**Ratchet hand brake lever for light vehicles**

**Who and why**
- For builders of motor tricycles, small haulers and trailers, who need a parking brake that the driver sets with one hand and that stays set.
- A cheap product: buyers compare prices, but it must hold.

**Brake duty**
- A 200 N pull at the middle of the grip, square to the handle, must serve two kinds of brake:
  - stiff: at least 1,000 N of cable pull and 35 mm of cable drawn
  - long cable: at least 500 N and 70 mm
- At least 10 holding positions. It holds full application with the hand off, without slip or lasting bend.
- Release with the same hand, at no more than 30 N once the load is eased.
- If the hand slips off while lowering, the lever must catch itself.
- A 100 N sideways push at the grip does no damage. Side play there: 5 mm at most.

**Fit**
- Bolts onto a flat frame flange up to 8 mm thick, with two M10 bolts 53 mm apart. The flange's free edge is parallel to the bolt line and 40 mm ahead of it. The flat is 90 mm wide and runs 20 mm behind the bolts.
- Ahead of the edge, and under the flange as far back as the bolts, the space is free.
- The cable runs forward, parallel to the flange, and ends in a clevis with a 6 mm pin.
- With the lever down: at most 150 mm above the flange and 250 mm behind the bolt line.
- Mass: 0.9 kg at most.

**Environment**
- Outdoors, rain and road dirt, -30 to 60 °C.

**Making**
- 50,000 a year, by a maker of pressed and welded vehicle fittings.
- Press tools and moulds are fine; no adjusting by hand on the line.

**Design reasoning**

## What 200 N must do

The room behind the bolts allows a grip whose middle is 215 mm from the pivot, measured along the handle. That gives 200 N × 0.215 m = 43 Nm. If the hand pulls square to the line from the pivot instead, the lever is 232 mm and the moment 46 Nm. I use 43 Nm for cable pull and 46 Nm for strength.

A pull of 1,000 N needs a cable hole no more than 43 mm from the pivot. Drawing 70 mm of cable from that same hole would take a swing of 109°, so one hole can't serve both brakes. I put three in a row, at 38, 54 and 70 mm. Drawing 70 mm at the outer hole takes 60° of swing, and the lever gets 69.6°.

Load cases:
- **Held, hand off:** 46 Nm on the ratchet.
- **Sideways:** 100 N at the grip.
- **Pushed down on its stop:** 43 Nm at 40 mm, about 1.1 kN.
- **Thumb on a loaded pawl:** say 100 N along the release linkage.

## Where the teeth and the release go

| Choice | Option | Result |
|---|---|---|
| Ratchet | teeth on the lever, pawl on the frame | the release linkage would have to cross the pivot; loses |
| | toothed sector on the frame, pawl on the lever | pawl and release travel together; chosen |
| Lever plate | one 4 mm plate | sideways, 100 N × 198 mm on 50 mm³ at the bolt hole is 395 MPa, over S355's yield; loses |
| | one 6 mm plate | strong enough, but the pawl hangs on one end of its pin and is free to walk off the teeth; loses |
| | two 4 mm plates astride the sector | pin backed at both ends, pawl guided on both faces; chosen |
| Release | trigger under the grip | needs a slot in the tube and another pivot; loses |
| | button in the tube's end | pushes straight along a rod; chosen |

The lever is thus a bell crank. A 22 × 1.5 mm tube lies across the top of an arm and a shorter cheek. Only the arm goes on below the pivot, to the cable. The pivot stands ahead of the flange, so the tail hangs free.

## Teeth that pull the pawl in

Thirteen teeth at 5.6° give 12 clicks within the swing, the last about 1° before the upper stop. One click is 3.7 mm of cable at the inner hole.

The locking faces lean 20° from the radius. Their push on the nose passes about 3 mm inside the pawl pin, so the load draws the nose into the gap, and the spring and rod carry none of it. The force is 46 Nm / 54 mm, about 850 N.

The pawl pin's 4.9 mm shank alone would see 850 N × 2.2 mm / 11.6 mm³ = 162 MPa, even before the cheek backs it up.

## A pivot that can be tightened and still turns

An M6 bolt clamps arm, bush and cheek solid, and the bush turns in the sector. The bush is 4.4 mm long and the sector 4 mm thick, so 0.2 mm stays free on each side however tight the nut is. At 9 Nm the bolt pulls about 7.5 kN, which is 94 MPa on the bush's 80 mm².

## A quick, light release

The spring gives 0.85 N/mm. It is pressed from 56 mm to 36 mm at rest and 28 mm at full stroke: 17 to 24 N.

The nose reaches the tips after 4.5 mm of button travel, and play takes 0.7 mm more. The stroke is 8 mm, which leaves the nose about 2 mm clear and covers scatter in rod and welds. The button can therefore be screwed to the end of the rod's thread and never set.

For a slipped hand the moving parts must be light. The button is a hollow cup of 26 g and the rod weighs 27 g. A force of 18 N closes 4.5 mm in about 5 ms, ignoring friction and the pawl.

## Foot and stops

The tipping moment in the base is about 42 Nm: 660 N at the outer cable hole, up to 63 mm below the plate's middle. I count a strip two thicknesses wide on each side of the 12 mm weld. At 6 mm thick it sees 194 MPa; at 5 mm, 315 MPa, too near yield.

A notch in the base's rear edge, 24 mm wide and 10 mm deep, saves 11 g. It starts 6.5 mm behind the bolts, where the moment has fallen to 25 Nm: on the 318 mm³ left, 80 MPa.

The sector's step touches the base's front edge, which fixes the upper stop, where the arm's tail meets that same edge. The lower stop is a spring pin through the sector, under both plates.

## Materials and processes at 50,000 a year

| Piece | Material | Process, and what it asks |
|---|---|---|
| Base | S355, 6 mm | progressive die; metal round the slots, round corners |
| Arm, cheek | S355, 4 mm | progressive die; holes wider than the plate is thick |
| Sector | 16MnCr5, 4 mm | blanked, holes reamed, teeth alone case hardened to 55 HRC; foot stays weldable |
| Pawl | C45, 4 mm | blanked, hardened to 46 HRC, plated and baked |
| Tube | S355, 22 × 1.5 | sawn, faced, grooved, bored; stock size |
| Pawl pin | 23MnB4, soft | cold headed, riveted orbitally |
| Bush | sintered steel, oil filled | pressed; plain ring |
| Release rod | C10C wire, 4 mm | bent, threaded, cross drilled |
| Button | C10C | cold formed cup, tapped |
| Spring | stainless 304, 1.2 mm | coiled, 13 working coils, ends closed |
| Spring seat | acetal | moulded; even walls, draft |
| Grip | EPDM | moulded round a core |

Bought: M6 × 25 bolt, lock nut, washers, 6 × 16 spring pin, split pin and welding wire. Both weldments are zinc plated after welding, and the sector's is then baked for its hard teeth.

## Order of assembly

1. Weld sector to base, and tube to arm and cheek; plate both.
2. Drive in the stop pin; put the greased bush in the sector.
3. Join rod and pawl with washer and split pin, and feed the rod into the tube from the front.
4. Rivet the pawl pin.
5. Add seat and spring from the rear, screw the button home with thread lock, and push the grip on.
6. Slide the fork over the sector; fit bolt, washer and nut.

## Check against the brief

| Target | Verdict |
|---|---|
| 1,000 N and 35 mm | met: 1,130 N at the least favourable point of the swing, over 42 mm to the last click |
| 500 N and 70 mm | met: 610 N, over 78 mm |
| 10 positions | met: 12 |
| Holds full application | stresses above are below yield: at most 194 MPa, in the base, against S355's 355 MPa; slip to be tested |
| Release at 30 N | 24 N at full stroke from the spring alone; with friction, to be tested |
| Catches a slipped hand | to be tested |
| 100 N sideways | to be tested; worst with the lever up, when the sector's foot sees about 300 MPa beside the weld. Soft 16MnCr5 may yield at that, so its yield point must be specified, or the foot made longer |
| 5 mm side play | about 4 mm (0.4 mm over the 25 mm plates, at 121 mm, both ways); 5 mm allows a gap of 0.5 mm, which the tolerances of sector and bush must keep; to be tested |
| Flange, bolts, clevis | flange and bolts met: 11 × 14 mm slots 53 mm apart, base 77 mm wide and 16.5 mm behind the bolts, tail 3.7 mm clear of an 8 mm flange. Clevis open: its pin fits the 7 mm cable holes, but its jaws must be over 20 mm deep from the pin to clear the arm (12.5 mm / cos 37° + 6 mm × tan 37°, for a clevis 12 mm high); the buyer is to be asked |
| 150 mm high, 250 mm behind bolts | met: 132 and 222 mm |
| 0.9 kg | met narrowly at nominal thickness: about 0.89 kg (plates 0.53, tube 0.17, the rest 0.19); open until the plates' tolerance is settled, and to be weighed on samples |
| Weather | 8 µm of zinc is modest against road salt; to be tested. EPDM and acetal suit -30 to 60 °C; the grease must be chosen for it |
| No adjusting on the line | met: the button is screwed to the thread's end, and the bush sets the side play |
| Cheap | not costed; pieces and tools must be priced before release |

Trade-offs I accept:
- The cheek and the 6 mm base leave little of the mass target. A 5 mm base would save only about 30 g, so the tube's wall is 1.5 mm: at 2 mm it would weigh 47 g more, and the lever about 0.94 kg. Behind the fork the tube sees 200 N × 143 mm on 464 mm³, or 62 MPa. Plates 2% too thick would use up the 10 g in hand, and ordinary plate varies by more: it must be ordered to a closer limit, or more metal must come out. Before release, the fork's welds on that thin wall must pass a test, for burn-through and under the 200 N pull.
- The 70° swing is long, and the handle ends nearly upright. Holes further out would shorten it, but cost pull.
- The outer hole suits only brakes that need little force.
- The sector runs on greased plate faces without thrust washers.
- The pawl pin is soft so that it can be riveted. First samples must confirm the riveting force and that the pawl rocks freely.

design.py (build123d, millimetres) builds the pieces and their assembly, and ends with product, the parts list, where each made piece names the folder of its shop programs. Its other words: bodies: what moves as one, the first standing still; joins: how the copies of a body hold; joints: a tree, each at 0 in the pose drawn; after: joints that move first; holds_by: the pair that keeps a setting, or hand, or load; stops: copies that meet at the end of a range; loops: pins that close a linkage; springs: their two ends; order: each copy with the way it comes from, and how far; show: about six seconds of the product at work; stands: false if it is held, hung or bolted down; mounted: what a wall, door or bench holds; set: formed after fitting; part_of: the larger machine; in_place: wound, tied or threaded where it sits; yearly: how many are made in a year; spec: the ratings, loads, sizes and flows of such a product; turn: leaves its place by turning.

FILE: design.py
"""Ratchet hand brake lever: a forked bell crank with a push-button pawl, astride a toothed sector on a bolt-down base."""

from math import asin, atan2, cos, degrees, hypot, radians, sin, sqrt, tan

from build123d import *


PLATE = 4  # sector, arm, cheek and pawl
SIDE_PLAY = 0.2  # on each side of sector and pawl, set by the bush
PIVOT_HEIGHT = 73

# Base, placed from the pivot
BASE_START, BASE_DROP = 23, 4
BASE_LENGTH, BASE_WIDTH, BASE_NECK = 67, 77, 19
BASE_THICK = 6
NOTCH_WIDTH, NOTCH_DEPTH = 24, 10  # in the rear edge, between the bolts, to save mass
MOUNT_X, MOUNT_PITCH, MOUNT_SLOT = 50.5, 53, (14, 11)  # for M10 bolts, ISO 273 medium

# Sector, about the pivot
TIP_R, ROOT_R, RIM_R, TOOTH_ROUND = 60, 56.5, 59, 0.5
LAST_TOOTH, TOOTH_PITCH, TOOTH_LEAN = 119, 5.6, 1.3  # degrees; the lean is from a locking face's root to its tip
TEETH = 13
RUN_OUT = 3  # the first gap is longer, so that the pawl lifts with the lever on its stop
RIM_END, SECTOR_TOE, SECTOR_HEEL, SECTOR_DROP = 14, 50.5, -12, 14
STEP_LEAN = 10  # degrees; the step's face locates the base by its lower edge, and its corner stays clear

# Stop pin: an ISO 8752 spring pin that stands out on both sides, under arm and cheek
STOP_D, STOP_LENGTH, STOP_ALONG = 6, 16, 40

# Lever, about the pivot, with x along the handle
HANDLE_TILT, ARM_ANGLE = 3.5, 53.5
ARM_WIDTH, ARM_TAIL, ARM_END_R, ARM_CLIP = 25, 83, 20, 6
CHEEK_TAIL, CHEEK_END_R = 12.5, 10  # its end lies behind the sector
CABLE_HOLES, CABLE_HOLE_D = (38, 54, 70), 7  # for a 6 mm clevis pin, ISO 2341
TUBE_D, TUBE_WALL, TUBE_LENGTH, TUBE_START, TUBE_HEIGHT = 22, 1.5, 226, 45, 87.5
GUIDE_D, GUIDE_DEPTH, TUBE_CHAMFER = 19.2, 21, 0.3  # bored for the spring seat
BEAD_AT, BEAD_WIDTH, BEAD_DEPTH = 6, 3, 0.5  # from the tube's end: a bead in the grip lies in a groove

# Fillet welds: the leg at the sector's foot, and the bead along the tube
FOOT_WELD, FORK_WELD = 4, 6

# Pivot: the bolt clamps arm, bush and cheek solid, and the bush turns in the sector
BOLT_D, BOLT_LENGTH, BOLT_HOLE = 6, 25, 6.2
PIVOT_HOLE, BUSH_D = 12, 11.85
PIVOT_WASHER = (12, 6.4, 1.6)  # ISO 7089

# Pawl and its shoulder rivet
PAWL_X, PAWL_Y, PAWL_TAIL, PAWL_TAIL_R = 38, 59.5, 13, 5.5
PAWL_HOLE, PAWL_BOSS_R = 7.1, 8.5  # the cheek has the same hole
NOSE_R, NOSE_ANGLE, NOSE_LEAN, NOSE_FRONT, NOSE_BACK = 0.7, 69, 11.5, 4.5, 7  # its front lies flat on a locking face
HOOK_X, HOOK_Y, HOOK_HOLE = -1, 26, 4.8  # the rod's place from the pawl pin
PIN_SHANK, PIN_SHOULDER, PIN_HEAD, PIN_HEAD_R, RIVET_HOLE = 4.9, 6.9, (10, 2), 0.5, 5
PIN_SET_HEAD = (7, 1.5)
RIVET_KN = 8  # the orbital riveter's limit; the shoulder, on which the pawl rocks, would swell from 21 kN

# Release rod, spring and button
STROKE = 8  # 4.5 lifts the nose to the tips, 0.7 takes up the play, and the rest covers the scatter of rod and weld
ROD_D, ROD_BEND_R, ROD_LEG, ROD_ASIDE = 4, 4, 12, 5.2
ROD_JOG_START, ROD_JOG_ANGLE, ROD_CHAMFER = 25, 15, 0.4
ROD_THREAD, ROD_PITCH, ROD_THREAD_LENGTH = ROD_D, 0.7, 5  # M4, cut with a die head; the button is screwed home to the thread's end
ROD_WASHER, SPLIT_PIN, SPLIT_PIN_END = (9, 4.3, 0.8), 1.2, 3  # ISO 7089 and ISO 1234
SEAT_D, SEAT_BORE, SEAT_WALL, SEAT_DRAFT = 19.1, 16.8, 1.2, 0.5  # the wall is that of floor and flange
SEAT_FLANGE, SEAT_HOLE, DRAINS, DRAIN_D, DRAIN_R = 21.4, 5.5, 4, 1.5, 7.3
SPRING_D, SPRING_WIRE, SPRING_COILS, SPRING_FREE = 13, 1.2, 13, 56  # 17 to 24 N on the thumb
BUTTON_D, BUTTON_LENGTH, DOME_R = 16.5, 39, 7.5
BUTTON_GUIDED, CUP_D, CUP_DEPTH, BUTTON_CHAMFER = 10, 14.2, 28, 0.4  # hollow, so that the pawl drops in before a slipped lever gains speed
TAP_DEPTH, TAP_HOLE_DEPTH, TAP_MOUTH = 6.2, 7.5, 5

# Grip, from its open end
GRIP_LENGTH, GRIP_END_R, GRIP_HOLE = 124, 6, 18
GRIP_BORE, GRIP_END_WALL = 20.8, 5  # as moulded; it is stretched over the tube
GRIP_TOP, GRIP_HALF_WIDTH, GRIP_FULLEST, GRIP_TAPER = 18.5, 16.5, 85, 0.18
GRIP_BOTTOM = (14, 17.5, 19, 20.5, 22.5)  # at even steps along it
FINGER_PITCH, FINGER_R, FINGER_CREST, FINGER_WRAP, HEEL_DEPTH = 23, 17, 4.5, 4, 29
FINGER_FLOORS = (12, 13, 14, 14.5, 15)
GROOVES, GROOVE_START, GROOVE_PITCH = 20, 17.5, 4.5
GROOVE_WIDTH, GROOVE_FLOOR, GROOVE_DEPTH, GROOVE_DROP = 3.4, 0.6, 1.8, 2

GAP = PLATE + 2 * SIDE_PLAY  # between arm and cheek
SHOULDER_LENGTH = PLATE + GAP
PIN_BLANK_LENGTH = round(PLATE + PIN_SET_HEAD[1] * (PIN_SET_HEAD[0] / PIN_SHANK) ** 2, 1)
FORK_TOP = TUBE_HEIGHT - sqrt(TUBE_D**2 - GAP**2) / 2  # the tube lies on the inner edges of arm and cheek
TUBE_END = TUBE_START + TUBE_LENGTH
SEAT_DEPTH = BUTTON_GUIDED + STROKE  # the button's rim meets the floor at the end of the stroke
FLOOR_X = TUBE_END + SEAT_WALL - SEAT_DEPTH
BUTTON_X = FLOOR_X + STROKE
SPRING_FITTED = STROKE + CUP_DEPTH
ROD_X, ROD_Y = PAWL_X + HOOK_X, PAWL_Y + HOOK_Y
ROD_LENGTH = BUTTON_X + CUP_DEPTH + ROD_THREAD_LENGTH - ROD_X
FIRST_ROOT = LAST_TOOTH - TEETH * TOOTH_PITCH + TOOTH_LEAN
ON_END = (Align.CENTER, Align.CENTER, Align.MIN)


def polar(radius, angle, origin=(0, 0)):
    return origin[0] + radius * cos(radians(angle)), origin[1] + radius * sin(radians(angle))


def turned(point, angle):
    return polar(hypot(*point), degrees(atan2(point[1], point[0])) + angle)


def rounded(corners):
    """A closed outline from corners (x, y, radius)."""
    return FilletPolyline([c[:2] for c in corners], radius=[c[2] for c in corners], close=True)


def ring(outside, inside, length):
    with BuildPart() as part:
        with BuildSketch():
            Circle(outside / 2)
            Circle(inside / 2, mode=Mode.SUBTRACT)
        extrude(amount=length)
    return part.part


STOP_AT = turned((STOP_ALONG, -(ARM_WIDTH + STOP_D) / 2), HANDLE_TILT + ARM_ANGLE)


def make_base():
    half, neck, notch = BASE_WIDTH / 2, BASE_NECK / 2, NOTCH_WIDTH / 2
    side = [(0, -neck, 3), (half - neck, -half, 8), (BASE_LENGTH, -half, 12),
            (BASE_LENGTH, -notch, 3), (BASE_LENGTH - NOTCH_DEPTH, -notch, 5)]
    with BuildPart() as base:
        with BuildSketch():
            with BuildLine():
                rounded(side + [(x, -y, r) for x, y, r in reversed(side)])
            make_face()
            with Locations((MOUNT_X, 0)), GridLocations(0, MOUNT_PITCH, 1, 2):
                SlotOverall(*MOUNT_SLOT, mode=Mode.SUBTRACT)
        extrude(amount=BASE_THICK)
    return base.part


def make_sector(pivot_hole=PIVOT_HOLE, stop_hole=STOP_D):
    rim_start = FIRST_ROOT - RUN_OUT - TOOTH_LEAN
    half_rim = (rim_start - RIM_END) / 2
    lip, nook = (BASE_START + (drop - BASE_DROP - BASE_THICK) * tan(radians(STEP_LEAN)) for drop in (SECTOR_DROP, BASE_DROP))
    corners = [(SECTOR_HEEL, -SECTOR_DROP, 10), (lip, -SECTOR_DROP, 2), (nook, -BASE_DROP, 1), (SECTOR_TOE, -BASE_DROP, 1),
               (*polar(RIM_R, RIM_END), 2), (*polar(RIM_R / cos(radians(half_rim)), RIM_END + half_rim), RIM_R - 5),
               (*polar(RIM_R, rim_start), TOOTH_ROUND), (*polar(ROOT_R, FIRST_ROOT - RUN_OUT), TOOTH_ROUND)]
    for k in range(TEETH):
        root = FIRST_ROOT + k * TOOTH_PITCH
        corners += [(*polar(ROOT_R, root), TOOTH_ROUND), (*polar(TIP_R, root + TOOTH_PITCH - TOOTH_LEAN), TOOTH_ROUND)]
    with BuildPart() as sector:
        with BuildSketch():
            with BuildLine():
                rounded(corners)
            make_face()
            Circle(pivot_hole / 2, mode=Mode.SUBTRACT)
            with Locations(STOP_AT):
                Circle(stop_hole / 2, mode=Mode.SUBTRACT)
        extrude(amount=PLATE)
    return sector.part


def fork_plate(tail, corner, pin_hole):
    """Along x, with its top edge slanted to lie under the tube, and clipped at the tube's mouth."""
    half, slant = ARM_WIDTH / 2, radians(ARM_ANGLE)
    mouth, far_corner = turned((TUBE_START, FORK_TOP), -ARM_ANGLE), (FORK_TOP + half * cos(slant)) / sin(slant)
    with BuildSketch() as plate:
        with BuildLine():
            rounded([(-tail, half, corner), (-tail, -half, corner), (far_corner, -half, 1), (*mouth, 1), (mouth[0] - ARM_CLIP, half, 5)])
        make_face()
        Circle(BOLT_HOLE / 2, mode=Mode.SUBTRACT)
        with Locations(turned((PAWL_X, PAWL_Y), -ARM_ANGLE)):
            Circle(pin_hole / 2, mode=Mode.SUBTRACT)
    return plate.sketch


def make_arm():
    with BuildPart() as arm:
        with BuildSketch() as sketch:
            add(fork_plate(ARM_TAIL + ARM_WIDTH, 1, RIVET_HOLE))
            SlotCenterPoint((ARM_TAIL, 0), (ARM_END_R - ARM_TAIL, 0), 2 * ARM_END_R, mode=Mode.INTERSECT)
            fillet(sketch.vertices().filter_by(lambda v: v.X < 0 and abs(v.Y) > ARM_WIDTH / 4), 4)
            with Locations([(-along, 0) for along in CABLE_HOLES]):
                Circle(CABLE_HOLE_D / 2, mode=Mode.SUBTRACT)
        extrude(amount=PLATE)
    return arm.part


def make_cheek():
    """The fork's rear plate, which ends just past the pivot."""
    with BuildPart() as cheek:
        extrude(fork_plate(CHEEK_TAIL, CHEEK_END_R, PAWL_HOLE), amount=PLATE, dir=(0, 0, 1))
    return cheek.part


def make_bush():
    return ring(BUSH_D, BOLT_HOLE, GAP)


def make_tube():
    with BuildPart() as tube:
        add(ring(TUBE_D, TUBE_D - 2 * TUBE_WALL, TUBE_LENGTH))
        with Locations((0, 0, TUBE_LENGTH)):
            Hole(GUIDE_D / 2, GUIDE_DEPTH)
        chamfer(tube.edges().filter_by(GeomType.CIRCLE).group_by(Axis.Z)[-1], TUBE_CHAMFER)
        with Locations((0, 0, TUBE_LENGTH - BEAD_AT - BEAD_WIDTH / 2)):
            add(ring(TUBE_D, TUBE_D - 2 * BEAD_DEPTH, BEAD_WIDTH), mode=Mode.SUBTRACT)
    return tube.part


def make_pawl():
    """About its pin. The nose lies on the floor of the first gap, and the tail stands before the tube's mouth.
    A locking face pushes along a line that passes inside the pin, so the cable's pull draws the nose into the gap."""
    radial = FIRST_ROOT - HANDLE_TILT - degrees(NOSE_R / 2 / ROOT_R)
    axis, half = radial + NOSE_LEAN, NOSE_ANGLE / 2
    tip = polar(-NOSE_R / sin(radians(half)), axis, polar(ROOT_R + NOSE_R, radial, (-PAWL_X, -PAWL_Y)))
    left, right, top = HOOK_X - PAWL_TAIL / 2, HOOK_X + PAWL_TAIL / 2, HOOK_Y + PAWL_TAIL / 2
    with BuildPart() as pawl:
        with BuildSketch() as sketch:
            with BuildLine():
                rounded([(*tip, NOSE_R), (*polar(NOSE_FRONT, axis - half, tip), 2), (right, 0, 20), (right, top, PAWL_TAIL_R), (left, top, PAWL_TAIL_R),
                         (left, -3, 1), (*polar(NOSE_BACK, axis + half, tip), 2)])
            make_face()
            Circle(PAWL_BOSS_R)
            fillet(sketch.vertices().filter_by(lambda v: abs(hypot(v.X, v.Y) - PAWL_BOSS_R) < 0.01), 3)
            Circle(PAWL_HOLE / 2, mode=Mode.SUBTRACT)
            with Locations((HOOK_X, HOOK_Y)):
                Circle(HOOK_HOLE / 2, mode=Mode.SUBTRACT)
        extrude(amount=PLATE)
    return pawl.part


def make_pawl_pin(as_set=True):
    """From the shoulder's face. Before it is set, the shank is longer by the metal of the small head."""
    with BuildPart() as pin:
        with Locations((0, 0, -SHOULDER_LENGTH - PIN_HEAD[1])):
            Cylinder(PIN_HEAD[0] / 2, PIN_HEAD[1], align=ON_END)
        fillet(pin.edges().sort_by(Axis.Z)[0], PIN_HEAD_R)
        with Locations((0, 0, -SHOULDER_LENGTH)):
            Cylinder(PIN_SHOULDER / 2, SHOULDER_LENGTH, align=ON_END)
        if as_set:
            Cylinder(PIN_SHANK / 2, PLATE, align=ON_END)
            with Locations((0, 0, PLATE)):
                Cylinder(PIN_SET_HEAD[0] / 2, PIN_SET_HEAD[1], align=ON_END)
            fillet(pin.edges().sort_by(Axis.Z)[-1], PIN_HEAD_R)
        else:
            Cylinder(PIN_SHANK / 2, PIN_BLANK_LENGTH, align=ON_END)
    return pin.part


def rod_path():
    """From the end of the leg, round the crank, and through a jog onto the tube's axis."""
    up, aside = TUBE_HEIGHT - ROD_Y, -ROD_ASIDE
    jog_end = ROD_JOG_START + hypot(up, aside) / tan(radians(ROD_JOG_ANGLE))
    return [(0, 0, -ROD_LEG), (0, 0, 0), (ROD_JOG_START, 0, 0), (jog_end, up, aside), (ROD_LENGTH, up, aside)]


def make_rod():
    with BuildPart() as rod:
        with BuildLine():
            FilletPolyline(rod_path(), radius=ROD_BEND_R)
        with BuildSketch(Plane.XY.offset(-ROD_LEG)):
            Circle(ROD_D / 2)
        sweep()
        chamfer(rod.faces().sort_by(Axis.X)[-1].edges(), ROD_CHAMFER)
        with Locations((0, 0, SPLIT_PIN_END - ROD_LEG)):
            Cylinder(SPLIT_PIN / 2, 2 * ROD_D, rotation=(90, 0, 0), mode=Mode.SUBTRACT)
    return rod.part


def make_spring_seat():
    """A cup that lines the tube's end and guides the button; from the inside of its floor, which has drain holes."""
    lean, under_flange = SEAT_DEPTH * tan(radians(SEAT_DRAFT)), SEAT_DEPTH - SEAT_WALL
    with BuildPart() as seat:
        with BuildSketch(Plane.XZ) as section:
            Polygon((SEAT_HOLE / 2, -SEAT_WALL), (SEAT_D / 2 - lean, -SEAT_WALL), (SEAT_D / 2, under_flange), (SEAT_FLANGE / 2, under_flange),
                    (SEAT_FLANGE / 2, SEAT_DEPTH), (SEAT_BORE / 2 + lean, SEAT_DEPTH), (SEAT_BORE / 2, 0), (SEAT_HOLE / 2, 0), align=None)
            fillet([section.vertices().sort_by_distance(corner)[0] for corner in ((SEAT_BORE / 2, 0), (SEAT_D / 2, under_flange))], SEAT_WALL / 4)
        revolve(axis=Axis.Z)
        with PolarLocations(DRAIN_R, DRAINS):
            Hole(DRAIN_D / 2, SEAT_WALL)
    return seat.part


def make_spring():
    return ring(SPRING_D, SPRING_D - 2 * SPRING_WIRE, SPRING_FITTED)


def make_button():
    """From the rim of the cup, which holds the spring."""
    with BuildPart() as button:
        with BuildSketch(Plane.XZ) as section:
            Rectangle(BUTTON_D / 2, BUTTON_LENGTH, align=Align.MIN)
            chamfer(section.vertices().group_by(Axis.Y)[0].sort_by(Axis.X)[-1], BUTTON_CHAMFER)
            fillet(section.vertices().group_by(Axis.Y)[-1].sort_by(Axis.X)[-1], DOME_R)
            Rectangle(CUP_D / 2, CUP_DEPTH, align=Align.MIN, mode=Mode.SUBTRACT)
            fillet(section.vertices().sort_by_distance((CUP_D / 2, CUP_DEPTH))[0], BUTTON_CHAMFER)
        revolve(axis=Axis.Z)
        with Locations(Plane.YX.offset(-CUP_DEPTH)):
            CounterSinkHole(ROD_THREAD / 2, TAP_MOUTH / 2, TAP_DEPTH, counter_sink_angle=90)
            Hole((ROD_THREAD - ROD_PITCH) / 2, TAP_HOLE_DEPTH)
    return button.part


def fullness(x):
    """The grip is a barrel, slimmest at its open end."""
    return 1 - GRIP_TAPER * (x / GRIP_FULLEST - 1) ** 2


def grip_bore():
    with BuildPart() as bore:
        for diameter, length in (GRIP_BORE, GRIP_LENGTH - GRIP_END_WALL), (GRIP_HOLE, GRIP_LENGTH):
            with BuildSketch(Plane.YZ):
                Circle(diameter / 2)
            extrude(amount=length)
        with Locations(Plane.YZ.offset(GRIP_LENGTH - GRIP_END_WALL - SEAT_WALL - BEAD_AT - BEAD_WIDTH / 2)):
            add(ring(GRIP_BORE, GRIP_BORE - 2 * BEAD_DEPTH, BEAD_WIDTH), mode=Mode.SUBTRACT)
    return bore.part


def make_grip(bored=True):
    """Along x, with the grooves toward +y and the finger hollows toward -y."""
    waves = [(-4, FINGER_FLOORS[0] + FINGER_CREST / 2, 1)]
    for k, floor in enumerate(FINGER_FLOORS):
        waves += [((k + 0.5) * FINGER_PITCH, floor, FINGER_R), ((k + 1) * FINGER_PITCH, floor + FINGER_CREST, 3)]
    waves[-1:] = [(GRIP_LENGTH, HEEL_DEPTH, 1), (-4, HEEL_DEPTH, 1)]  # the last hollow runs up into the heel
    with BuildPart() as grip:
        for k, bottom in enumerate(GRIP_BOTTOM):
            x = GRIP_LENGTH * k / (len(GRIP_BOTTOM) - 1)
            top = GRIP_TOP * fullness(x)
            with BuildSketch(Plane.YZ.offset(x)), Locations(((top - bottom) / 2, 0)):
                Ellipse((top + bottom) / 2, GRIP_HALF_WIDTH * fullness(x))
        loft()
        fillet(grip.faces().sort_by(Axis.X)[-1].edges(), GRIP_END_R)
        with BuildSketch():  # the finger hollows wrap round an axis above the tube's
            with BuildLine():
                rounded([(x, -depth, r) for x, depth, r in waves])
            make_face()
        revolve(axis=Axis((0, FINGER_WRAP, 0), (1, 0, 0)), mode=Mode.SUBTRACT)
        with BuildSketch(Plane((0, -GROOVE_DROP, 0), x_dir=(1, 0, 0), z_dir=(0, 1, 0))):  # the grooves arch over a lower one, and run out at the sides
            for k in range(GROOVES):
                x = GROOVE_START + k * GROOVE_PITCH
                floor = GRIP_TOP * fullness(x) + GROOVE_DROP - GROOVE_DEPTH
                rim = floor + GROOVE_DEPTH + 0.3
                Polygon((x - GROOVE_FLOOR / 2, floor), (x + GROOVE_FLOOR / 2, floor), (x + GROOVE_WIDTH / 2, rim), (x - GROOVE_WIDTH / 2, rim), align=None)
        revolve(axis=Axis((0, -GROOVE_DROP, 0), (1, 0, 0)), revolution_arc=180, mode=Mode.SUBTRACT)
        if bored:
            add(grip_bore(), mode=Mode.SUBTRACT)
    return grip.part


def make_foot_weld():
    """Along both sides of the sector and round its toe, in the sector's frame."""
    length = SECTOR_TOE + FOOT_WELD - BASE_START
    with BuildPart() as bead:
        with BuildSketch(Plane((BASE_START + length / 2, -BASE_DROP, PLATE / 2), x_dir=(1, 0, 0), z_dir=(0, 1, 0))):
            RectangleRounded(length, PLATE + 2 * FOOT_WELD, FOOT_WELD + 0.5)
        extrude(amount=FOOT_WELD)
        fillet(bead.faces().sort_by(Axis.Y)[-1].edges(), FOOT_WELD - 0.1)
        add(make_sector(), mode=Mode.SUBTRACT)
    return bead.part


def make_fork_weld():
    """Between the tube and a plate's outer face, from the middle of that face's top edge."""
    length = ARM_WIDTH / sin(radians(ARM_ANGLE)) - ARM_CLIP
    with BuildPart() as bead:
        Cylinder(FORK_WELD / 2, length, rotation=(0, 90, 0))
        fillet(bead.edges().filter_by(GeomType.CIRCLE), FORK_WELD / 3)
        Box(length, FORK_WELD, FORK_WELD, align=(Align.CENTER, Align.MAX, Align.MAX), mode=Mode.SUBTRACT)
        with Locations((0, TUBE_HEIGHT - FORK_TOP, -GAP / 2 - PLATE)):
            Cylinder(TUBE_D / 2, length, rotation=(0, 90, 0), mode=Mode.SUBTRACT)
    return bead.part


def make_stop_pin():
    """ISO 8752 6 x 16 as fitted, about its middle, with the slit toward +x."""
    wall, slit, lead = 1.2, 0.6, 0.3
    with BuildPart() as pin:
        Cylinder(STOP_D / 2, STOP_LENGTH)
        chamfer(pin.edges().filter_by(GeomType.CIRCLE), lead)
        Hole(STOP_D / 2 - wall)
        with Locations((STOP_D / 2, 0)):
            Box(STOP_D, slit, STOP_LENGTH, mode=Mode.SUBTRACT)
    return pin.part


def make_pivot_bolt():
    """ISO 4017 M6 x 25, from the face under the head."""
    flats, head, crown = 10, 4, 30
    with BuildPart() as bolt:
        with BuildSketch(Plane.XZ):
            Polygon((0, 0), (flats, 0), (flats, head - flats / 2 * tan(radians(crown))), (flats / 2, head), (0, head), align=None)
        revolve(axis=Axis.Z)
        with BuildSketch():
            RegularPolygon(flats / 2, 6, major_radius=False)
        extrude(amount=head, mode=Mode.INTERSECT)
        with BuildSketch():
            Circle(BOLT_D / 2)
        extrude(amount=-BOLT_LENGTH)
    return bolt.part


def make_lock_nut():
    """ISO 7040 M6."""
    flats, hexagon, height = 10, 5.2, 7
    with BuildPart() as nut:
        with BuildSketch():
            RegularPolygon(flats / 2, 6, major_radius=False)
        extrude(amount=hexagon)
        with Locations((0, 0, hexagon)):
            Cone(4.7, 4, height - hexagon, align=ON_END)
        Hole(BOLT_D / 2)
    return nut.part

def make_split_pin():
    """ISO 1234 1.2 x 8, along y, with its legs opened."""
    with BuildPart() as pin:
        Cylinder(0.5, 6, rotation=(90, 0, 0))
        with Locations((0, 3.6, 0)):
            Torus(0.75, 0.25)
        with BuildSketch():
            Polygon((0, -3), (1.5, -4.5), (1.9, -4.1), (0.3, -2.5), (-0.3, -2.5), (-1.9, -4.1), (-1.5, -4.5), align=None)
        extrude(amount=0.35, both=True)
    return pin.part


# Frames: z points from the sector's middle plane toward the arm
PIVOT = Location((0, 0, PIVOT_HEIGHT), (90, 0, 0))
LEVER = PIVOT * Rot(Z=HANDLE_TILT)
ARM = LEVER * Pos(Z=GAP / 2) * Rot(Z=ARM_ANGLE)
CHEEK = ARM * Pos(Z=-GAP - PLATE)
PAWL = LEVER * Pos(PAWL_X, PAWL_Y)
HOOK = LEVER * Pos(ROD_X, ROD_Y)

SEAM = LEVER * Pos(FORK_TOP / tan(radians(ARM_ANGLE)), FORK_TOP)
BEHIND = CHEEK * Rot(X=180)


def in_tube(x):
    return LEVER * Pos(x, TUBE_HEIGHT) * Rot(Y=90)


if __name__ == "__main__":
    assembly = Compound(children=[
        Location((BASE_START, 0, PIVOT_HEIGHT - BASE_DROP - BASE_THICK)) * make_base(),  # Base-1
        PIVOT * Pos(Z=-PLATE / 2) * make_sector(),  # Sector-1
        PIVOT * Pos(*STOP_AT) * Rot(Z=HANDLE_TILT + ARM_ANGLE - 90) * make_stop_pin(),  # Stop pin-1
        ARM * make_arm(),  # Arm-1
        CHEEK * make_cheek(),  # Cheek-1
        in_tube(TUBE_START) * make_tube(),  # Tube-1
        PIVOT * Pos(Z=-PLATE / 2) * make_foot_weld(),  # Foot weld-1
        *[SEAM * Rot(Y=side) * Pos(Z=GAP / 2 + PLATE) * make_fork_weld() for side in (0, 180)],  # Fork weld
        PAWL * Pos(Z=-PLATE / 2) * make_pawl(),  # Pawl-1
        PAWL * Pos(Z=GAP / 2) * make_pawl_pin(),  # Pawl pin-1
        HOOK * Pos(Z=ROD_ASIDE) * make_rod(),  # Release rod-1
        HOOK * Pos(Z=-GAP / 2 - ROD_WASHER[2]) * ring(*ROD_WASHER),  # Rod washer-1
        HOOK * Pos(Z=ROD_ASIDE - ROD_LEG + SPLIT_PIN_END) * make_split_pin(),  # Split pin-1
        in_tube(FLOOR_X) * make_spring_seat(),  # Spring seat-1
        in_tube(FLOOR_X) * make_spring(),  # Spring-1
        in_tube(BUTTON_X) * make_button(),  # Button-1
        LEVER * Pos(TUBE_END + SEAT_WALL + GRIP_END_WALL - GRIP_LENGTH, TUBE_HEIGHT) * make_grip(),  # Grip-1
        PIVOT * Pos(Z=-GAP / 2) * make_bush(),  # Bush-1
        PIVOT * Pos(Z=GAP / 2 + PLATE) * make_pivot_bolt(),  # Pivot bolt-1
        BEHIND * ring(*PIVOT_WASHER),  # Pivot washer-1
        BEHIND * Pos(Z=PIVOT_WASHER[2]) * make_lock_nut(),  # Lock nut-1
    ])

# The swing ends where the arm's tail meets the base's lower edge, with the nose still on the last tooth.
BASE_EDGE = (BASE_DROP + BASE_THICK, BASE_START)
LIFT = 180 - HANDLE_TILT - ARM_ANGLE - degrees(atan2(*BASE_EDGE) + asin(ARM_WIDTH / 2 / hypot(*BASE_EDGE)))
PAWL_SWING = degrees(asin((STROKE - HOOK_X) / hypot(HOOK_X, HOOK_Y)) + atan2(HOOK_X, HOOK_Y))
FRONT, OUT = Vector(0, -1, 0), Vector(cos(radians(HANDLE_TILT)), 0, sin(radians(HANDLE_TILT)))
YELLOW_ZINC = "brass-coloured zinc"  # zinc plate with an iridescent yellow passivate

CLICKS = [7 + k * TOOTH_PITCH for k in range(8)]  # where the nose drops behind a tooth
PARKED, OVER_TOOTH, IN_GAP, TIP_SPAN = CLICKS[-1], 4.6, 1, 1.6
SHOW = [move for lift in CLICKS for move in ((lift - TIP_SPAN, OVER_TOOTH, 0.18), (lift, OVER_TOOTH, 0.07), (lift, IN_GAP, 0.08))]
SHOW += [(PARKED, IN_GAP, 0.6), (PARKED, STROKE, 0.4), (0, STROKE, 1), (0, 0, 0.3), (0, STROKE, 0.3), (PARKED, STROKE, 0.9), (PARKED, IN_GAP, 0.3)]

product = {
    "name": "Ratchet hand brake lever",
    "yearly": 50000,
    "pieces": {
        "Base": {"folder": "base", "material": "structural steel S355", "finish": YELLOW_ZINC},
        "Sector": {"folder": "sector", "material": "case-hardening steel 16MnCr5", "finish": YELLOW_ZINC},
        "Arm": {"folder": "arm", "material": "structural steel S355", "finish": YELLOW_ZINC},
        "Cheek": {"folder": "cheek", "material": "structural steel S355", "finish": YELLOW_ZINC},
        "Tube": {"folder": "tube", "material": "structural steel S355", "finish": YELLOW_ZINC},
        "Pawl": {"folder": "pawl", "material": "steel C45", "finish": YELLOW_ZINC},
        "Pawl pin": {"folder": "pawl_pin", "material": "bolt steel 23MnB4", "finish": "zinc steel", "set": True},
        "Bush": {"folder": "bush", "material": "sintered steel", "finish": "oiled steel"},
        "Release rod": {"folder": "rod", "material": "cold-heading steel C10C", "finish": "zinc steel",
                        "threads": [{"male": True, "d": ROD_THREAD, "pitch": ROD_PITCH, "from": rod_path()[-1], "to": Vector(rod_path()[-1]) - (ROD_THREAD_LENGTH, 0, 0)}]},
        "Spring seat": {"folder": "spring_seat", "material": "acetal (POM)", "finish": "black plastic"},
        "Spring": {"folder": "spring", "material": "stainless steel 304", "finish": "stainless steel"},  # spring-hard wire
        "Button": {"folder": "button", "material": "cold-heading steel C10C", "finish": YELLOW_ZINC,
                   "threads": [{"male": False, "d": ROD_THREAD, "pitch": ROD_PITCH, "from": [0, 0, CUP_DEPTH], "to": [0, 0, CUP_DEPTH + TAP_DEPTH]}]},
        "Grip": {"folder": "grip", "material": "rubber EPDM", "finish": "black rubber"},
        "Stop pin": {"bought": "slotted spring pin ISO 8752 6x16", "material": "spring steel", "finish": YELLOW_ZINC},
        "Split pin": {"bought": "split pin ISO 1234 1.2x8", "material": "mild steel S235", "finish": "zinc steel"},
        # The welds' filler metal is bought as wire, and drawn as it is laid; its ripples are left off
        "Foot weld": {"bought": "MIG wire ISO 14341 G3Si1, 1.2 mm", "material": "mild steel S235", "finish": YELLOW_ZINC},
        "Fork weld": {"bought": "MIG wire ISO 14341 G3Si1, 0.8 mm", "material": "mild steel S235", "finish": YELLOW_ZINC},
        "Rod washer": {"bought": "ISO7089 M4"},
        "Pivot bolt": {"bought": "ISO4017 M6x25", "finish": "zinc steel"},  # class 8.8
        "Pivot washer": {"bought": "ISO7089 M6"},
        "Lock nut": {"bought": "ISO7040 M6"},
    },
    "bodies": {
        "frame": ["Base-1", "Sector-1", "Foot weld-1", "Stop pin-1"],
        "lever": ["Arm-1", "Cheek-1", "Tube-1", "Fork weld-1", "Fork weld-2", "Pawl pin-1", "Spring seat-1", "Spring-1", "Grip-1",
                  "Bush-1", "Pivot bolt-1", "Pivot washer-1", "Lock nut-1"],
        "pawl": ["Pawl-1"],
        "release": ["Button-1", "Release rod-1", "Rod washer-1", "Split pin-1"],
    },
    "joins": [
        ["Sector-1", "Base-1", "weld"],  # 4 mm MIG fillet on both sides and round the toe
        ["Tube-1", "Arm-1", "weld"],  # 3 mm MIG fillets on the outer faces, with the plates on the jig's pins and spacer
        ["Tube-1", "Cheek-1", "weld"],
        ["Foot weld-1", "Base-1", "weld"], ["Fork weld-1", "Arm-1", "weld"], ["Fork weld-2", "Cheek-1", "weld"],
        ["Stop pin-1", "Sector-1", "press"],  # it is 6.4 to 6.7 across before it is driven in
        ["Pawl pin-1", "Arm-1", "stake"],  # riveted orbitally: the head clamps the arm on the shoulder, which keeps its size, so the pawl stays free
        ["Grip-1", "Tube-1", "press"],  # stretched on, with its bead in the groove
        ["Split pin-1", "Release rod-1", "linked"],  # through the cross hole, held by its eye and its opened legs
        ["Button-1", "Release rod-1", "glue"],  # thread lock on the M4 thread, which carries the load
    ],
    "joints": [
        # Only lowering needs the button: the lever rises without it, and the pawl clicks over the teeth
        {"name": "lift", "type": "hinge", "on": "frame", "moves": "lever", "at": PIVOT.position, "axis": FRONT, "range": [0, LIFT],
         "after": {"button.slide": STROKE}, "holds_by": ["Pawl-1", "Sector-1"]},
        {"name": "pawl", "type": "hinge", "on": "lever", "moves": "pawl", "at": PAWL.position, "axis": FRONT, "range": [0, PAWL_SWING]},
        # The button rocks within its play as the rod follows the arc of the pawl's tail; the turn has no stops of its own
        {"name": "button", "type": "turn-slide", "on": "lever", "moves": "release", "at": in_tube(BUTTON_X + BUTTON_GUIDED / 2).position,
         "axis": -OUT, "about": FRONT, "range": {"slide": [0, STROKE], "turn": [-0.5, 0.5]}},
    ],
    "loops": [{"between": ["pawl", "release"], "at": HOOK.position, "axis": FRONT}],
    "stops": [
        {"joint": "lift", "at": 0, "between": ["Arm-1", "Stop pin-1"]},
        {"joint": "lift", "at": LIFT, "between": ["Arm-1", "Base-1"]},
        {"joint": "button.slide", "at": 0, "between": ["Pawl-1", "Sector-1"]},
        {"joint": "button.slide", "at": STROKE, "between": ["Button-1", "Spring seat-1"]},
    ],
    "springs": [{"copy": "Spring-1", "from": ["lever", in_tube(FLOOR_X).position], "to": ["release", in_tube(BUTTON_X + CUP_DEPTH).position]}],
    "order": [
        {"put": ["Base-1"]},
        {"put": ["Sector-1"], "from": [-1, 0, 1], "travel": 30},  # pushed home against the base's edge
        {"put": ["Foot weld-1"], "from": [1, 0, 0], "travel": 45},
        {"put": ["Stop pin-1"], "from": FRONT, "travel": 15},  # after the weldment is plated
        {"put": ["Bush-1"], "from": FRONT, "travel": 10},  # greased, like the teeth and the sector's faces
        {"group": "release", "steps": [
            {"put": ["Release rod-1"]},
            {"put": ["Pawl-1"], "from": -FRONT, "travel": 15},
            {"put": ["Rod washer-1"], "from": -FRONT, "travel": 15},
            {"put": ["Split pin-1"], "in_place": "opened"}]},
        {"group": "lever", "steps": [
            {"put": ["Arm-1", "Cheek-1"]},
            {"put": ["Tube-1"], "from": FRONT.cross(OUT), "travel": 20},
            {"put": ["Fork weld-1"], "from": FRONT, "travel": 15},
            {"put": ["Fork weld-2"], "from": -FRONT, "travel": 15},
            {"put": ["@release"], "from": -OUT, "travel": 260},  # after the weldment is plated
            {"put": ["Pawl pin-1"], "from": -FRONT, "travel": 20},
            {"put": ["Spring seat-1"], "from": OUT, "travel": 45},
            {"put": ["Spring-1"], "from": OUT, "travel": 45},
            {"put": ["Button-1"], "from": OUT, "travel": 40},  # screwed home; nothing is adjusted
            {"put": ["Grip-1"], "from": OUT, "travel": 155}]},
        {"put": ["@lever"], "from": (ARM * Pos(X=1)).position - ARM.position, "travel": 150},  # the fork slides down over sector and bush
        {"put": ["Pivot bolt-1"], "from": FRONT, "travel": 30},
        {"put": ["Pivot washer-1"], "from": -FRONT, "travel": 15},
        {"put": ["Lock nut-1"], "from": -FRONT, "travel": 15},  # tightened to 9 Nm
    ],
    "show": [{"move": {"lift": lift, "button.slide": button}, "seconds": seconds, "steady": True} for lift, button, seconds in SHOW],
    "spec": {
        "use": "vehicle, outdoor", "celsius": [-30, 60],
        "work": [{"drive": "button.slide", "by": "finger", "out": "pawl", "travel": 15}],
        "loads": [{"joint": "lift", "newtons": 200},  # full application; the next is the cable's pull at the inner hole
                  {"on": "Arm-1", "newtons": 1200, "way": [-1, 0, 0], "at": (ARM * Pos(-CABLE_HOLES[0], 0, PLATE / 2)).position}],
        "mates": [["Base-1", f"holes {MOUNT_PITCH}"]],  # two slots for M10 bolts
    },
    "stands": False,
    "mounted": ["Base-1"],  # at the edge of a frame member, with the arm's tail swinging below it
    "part_of": "motor tricycle",
}
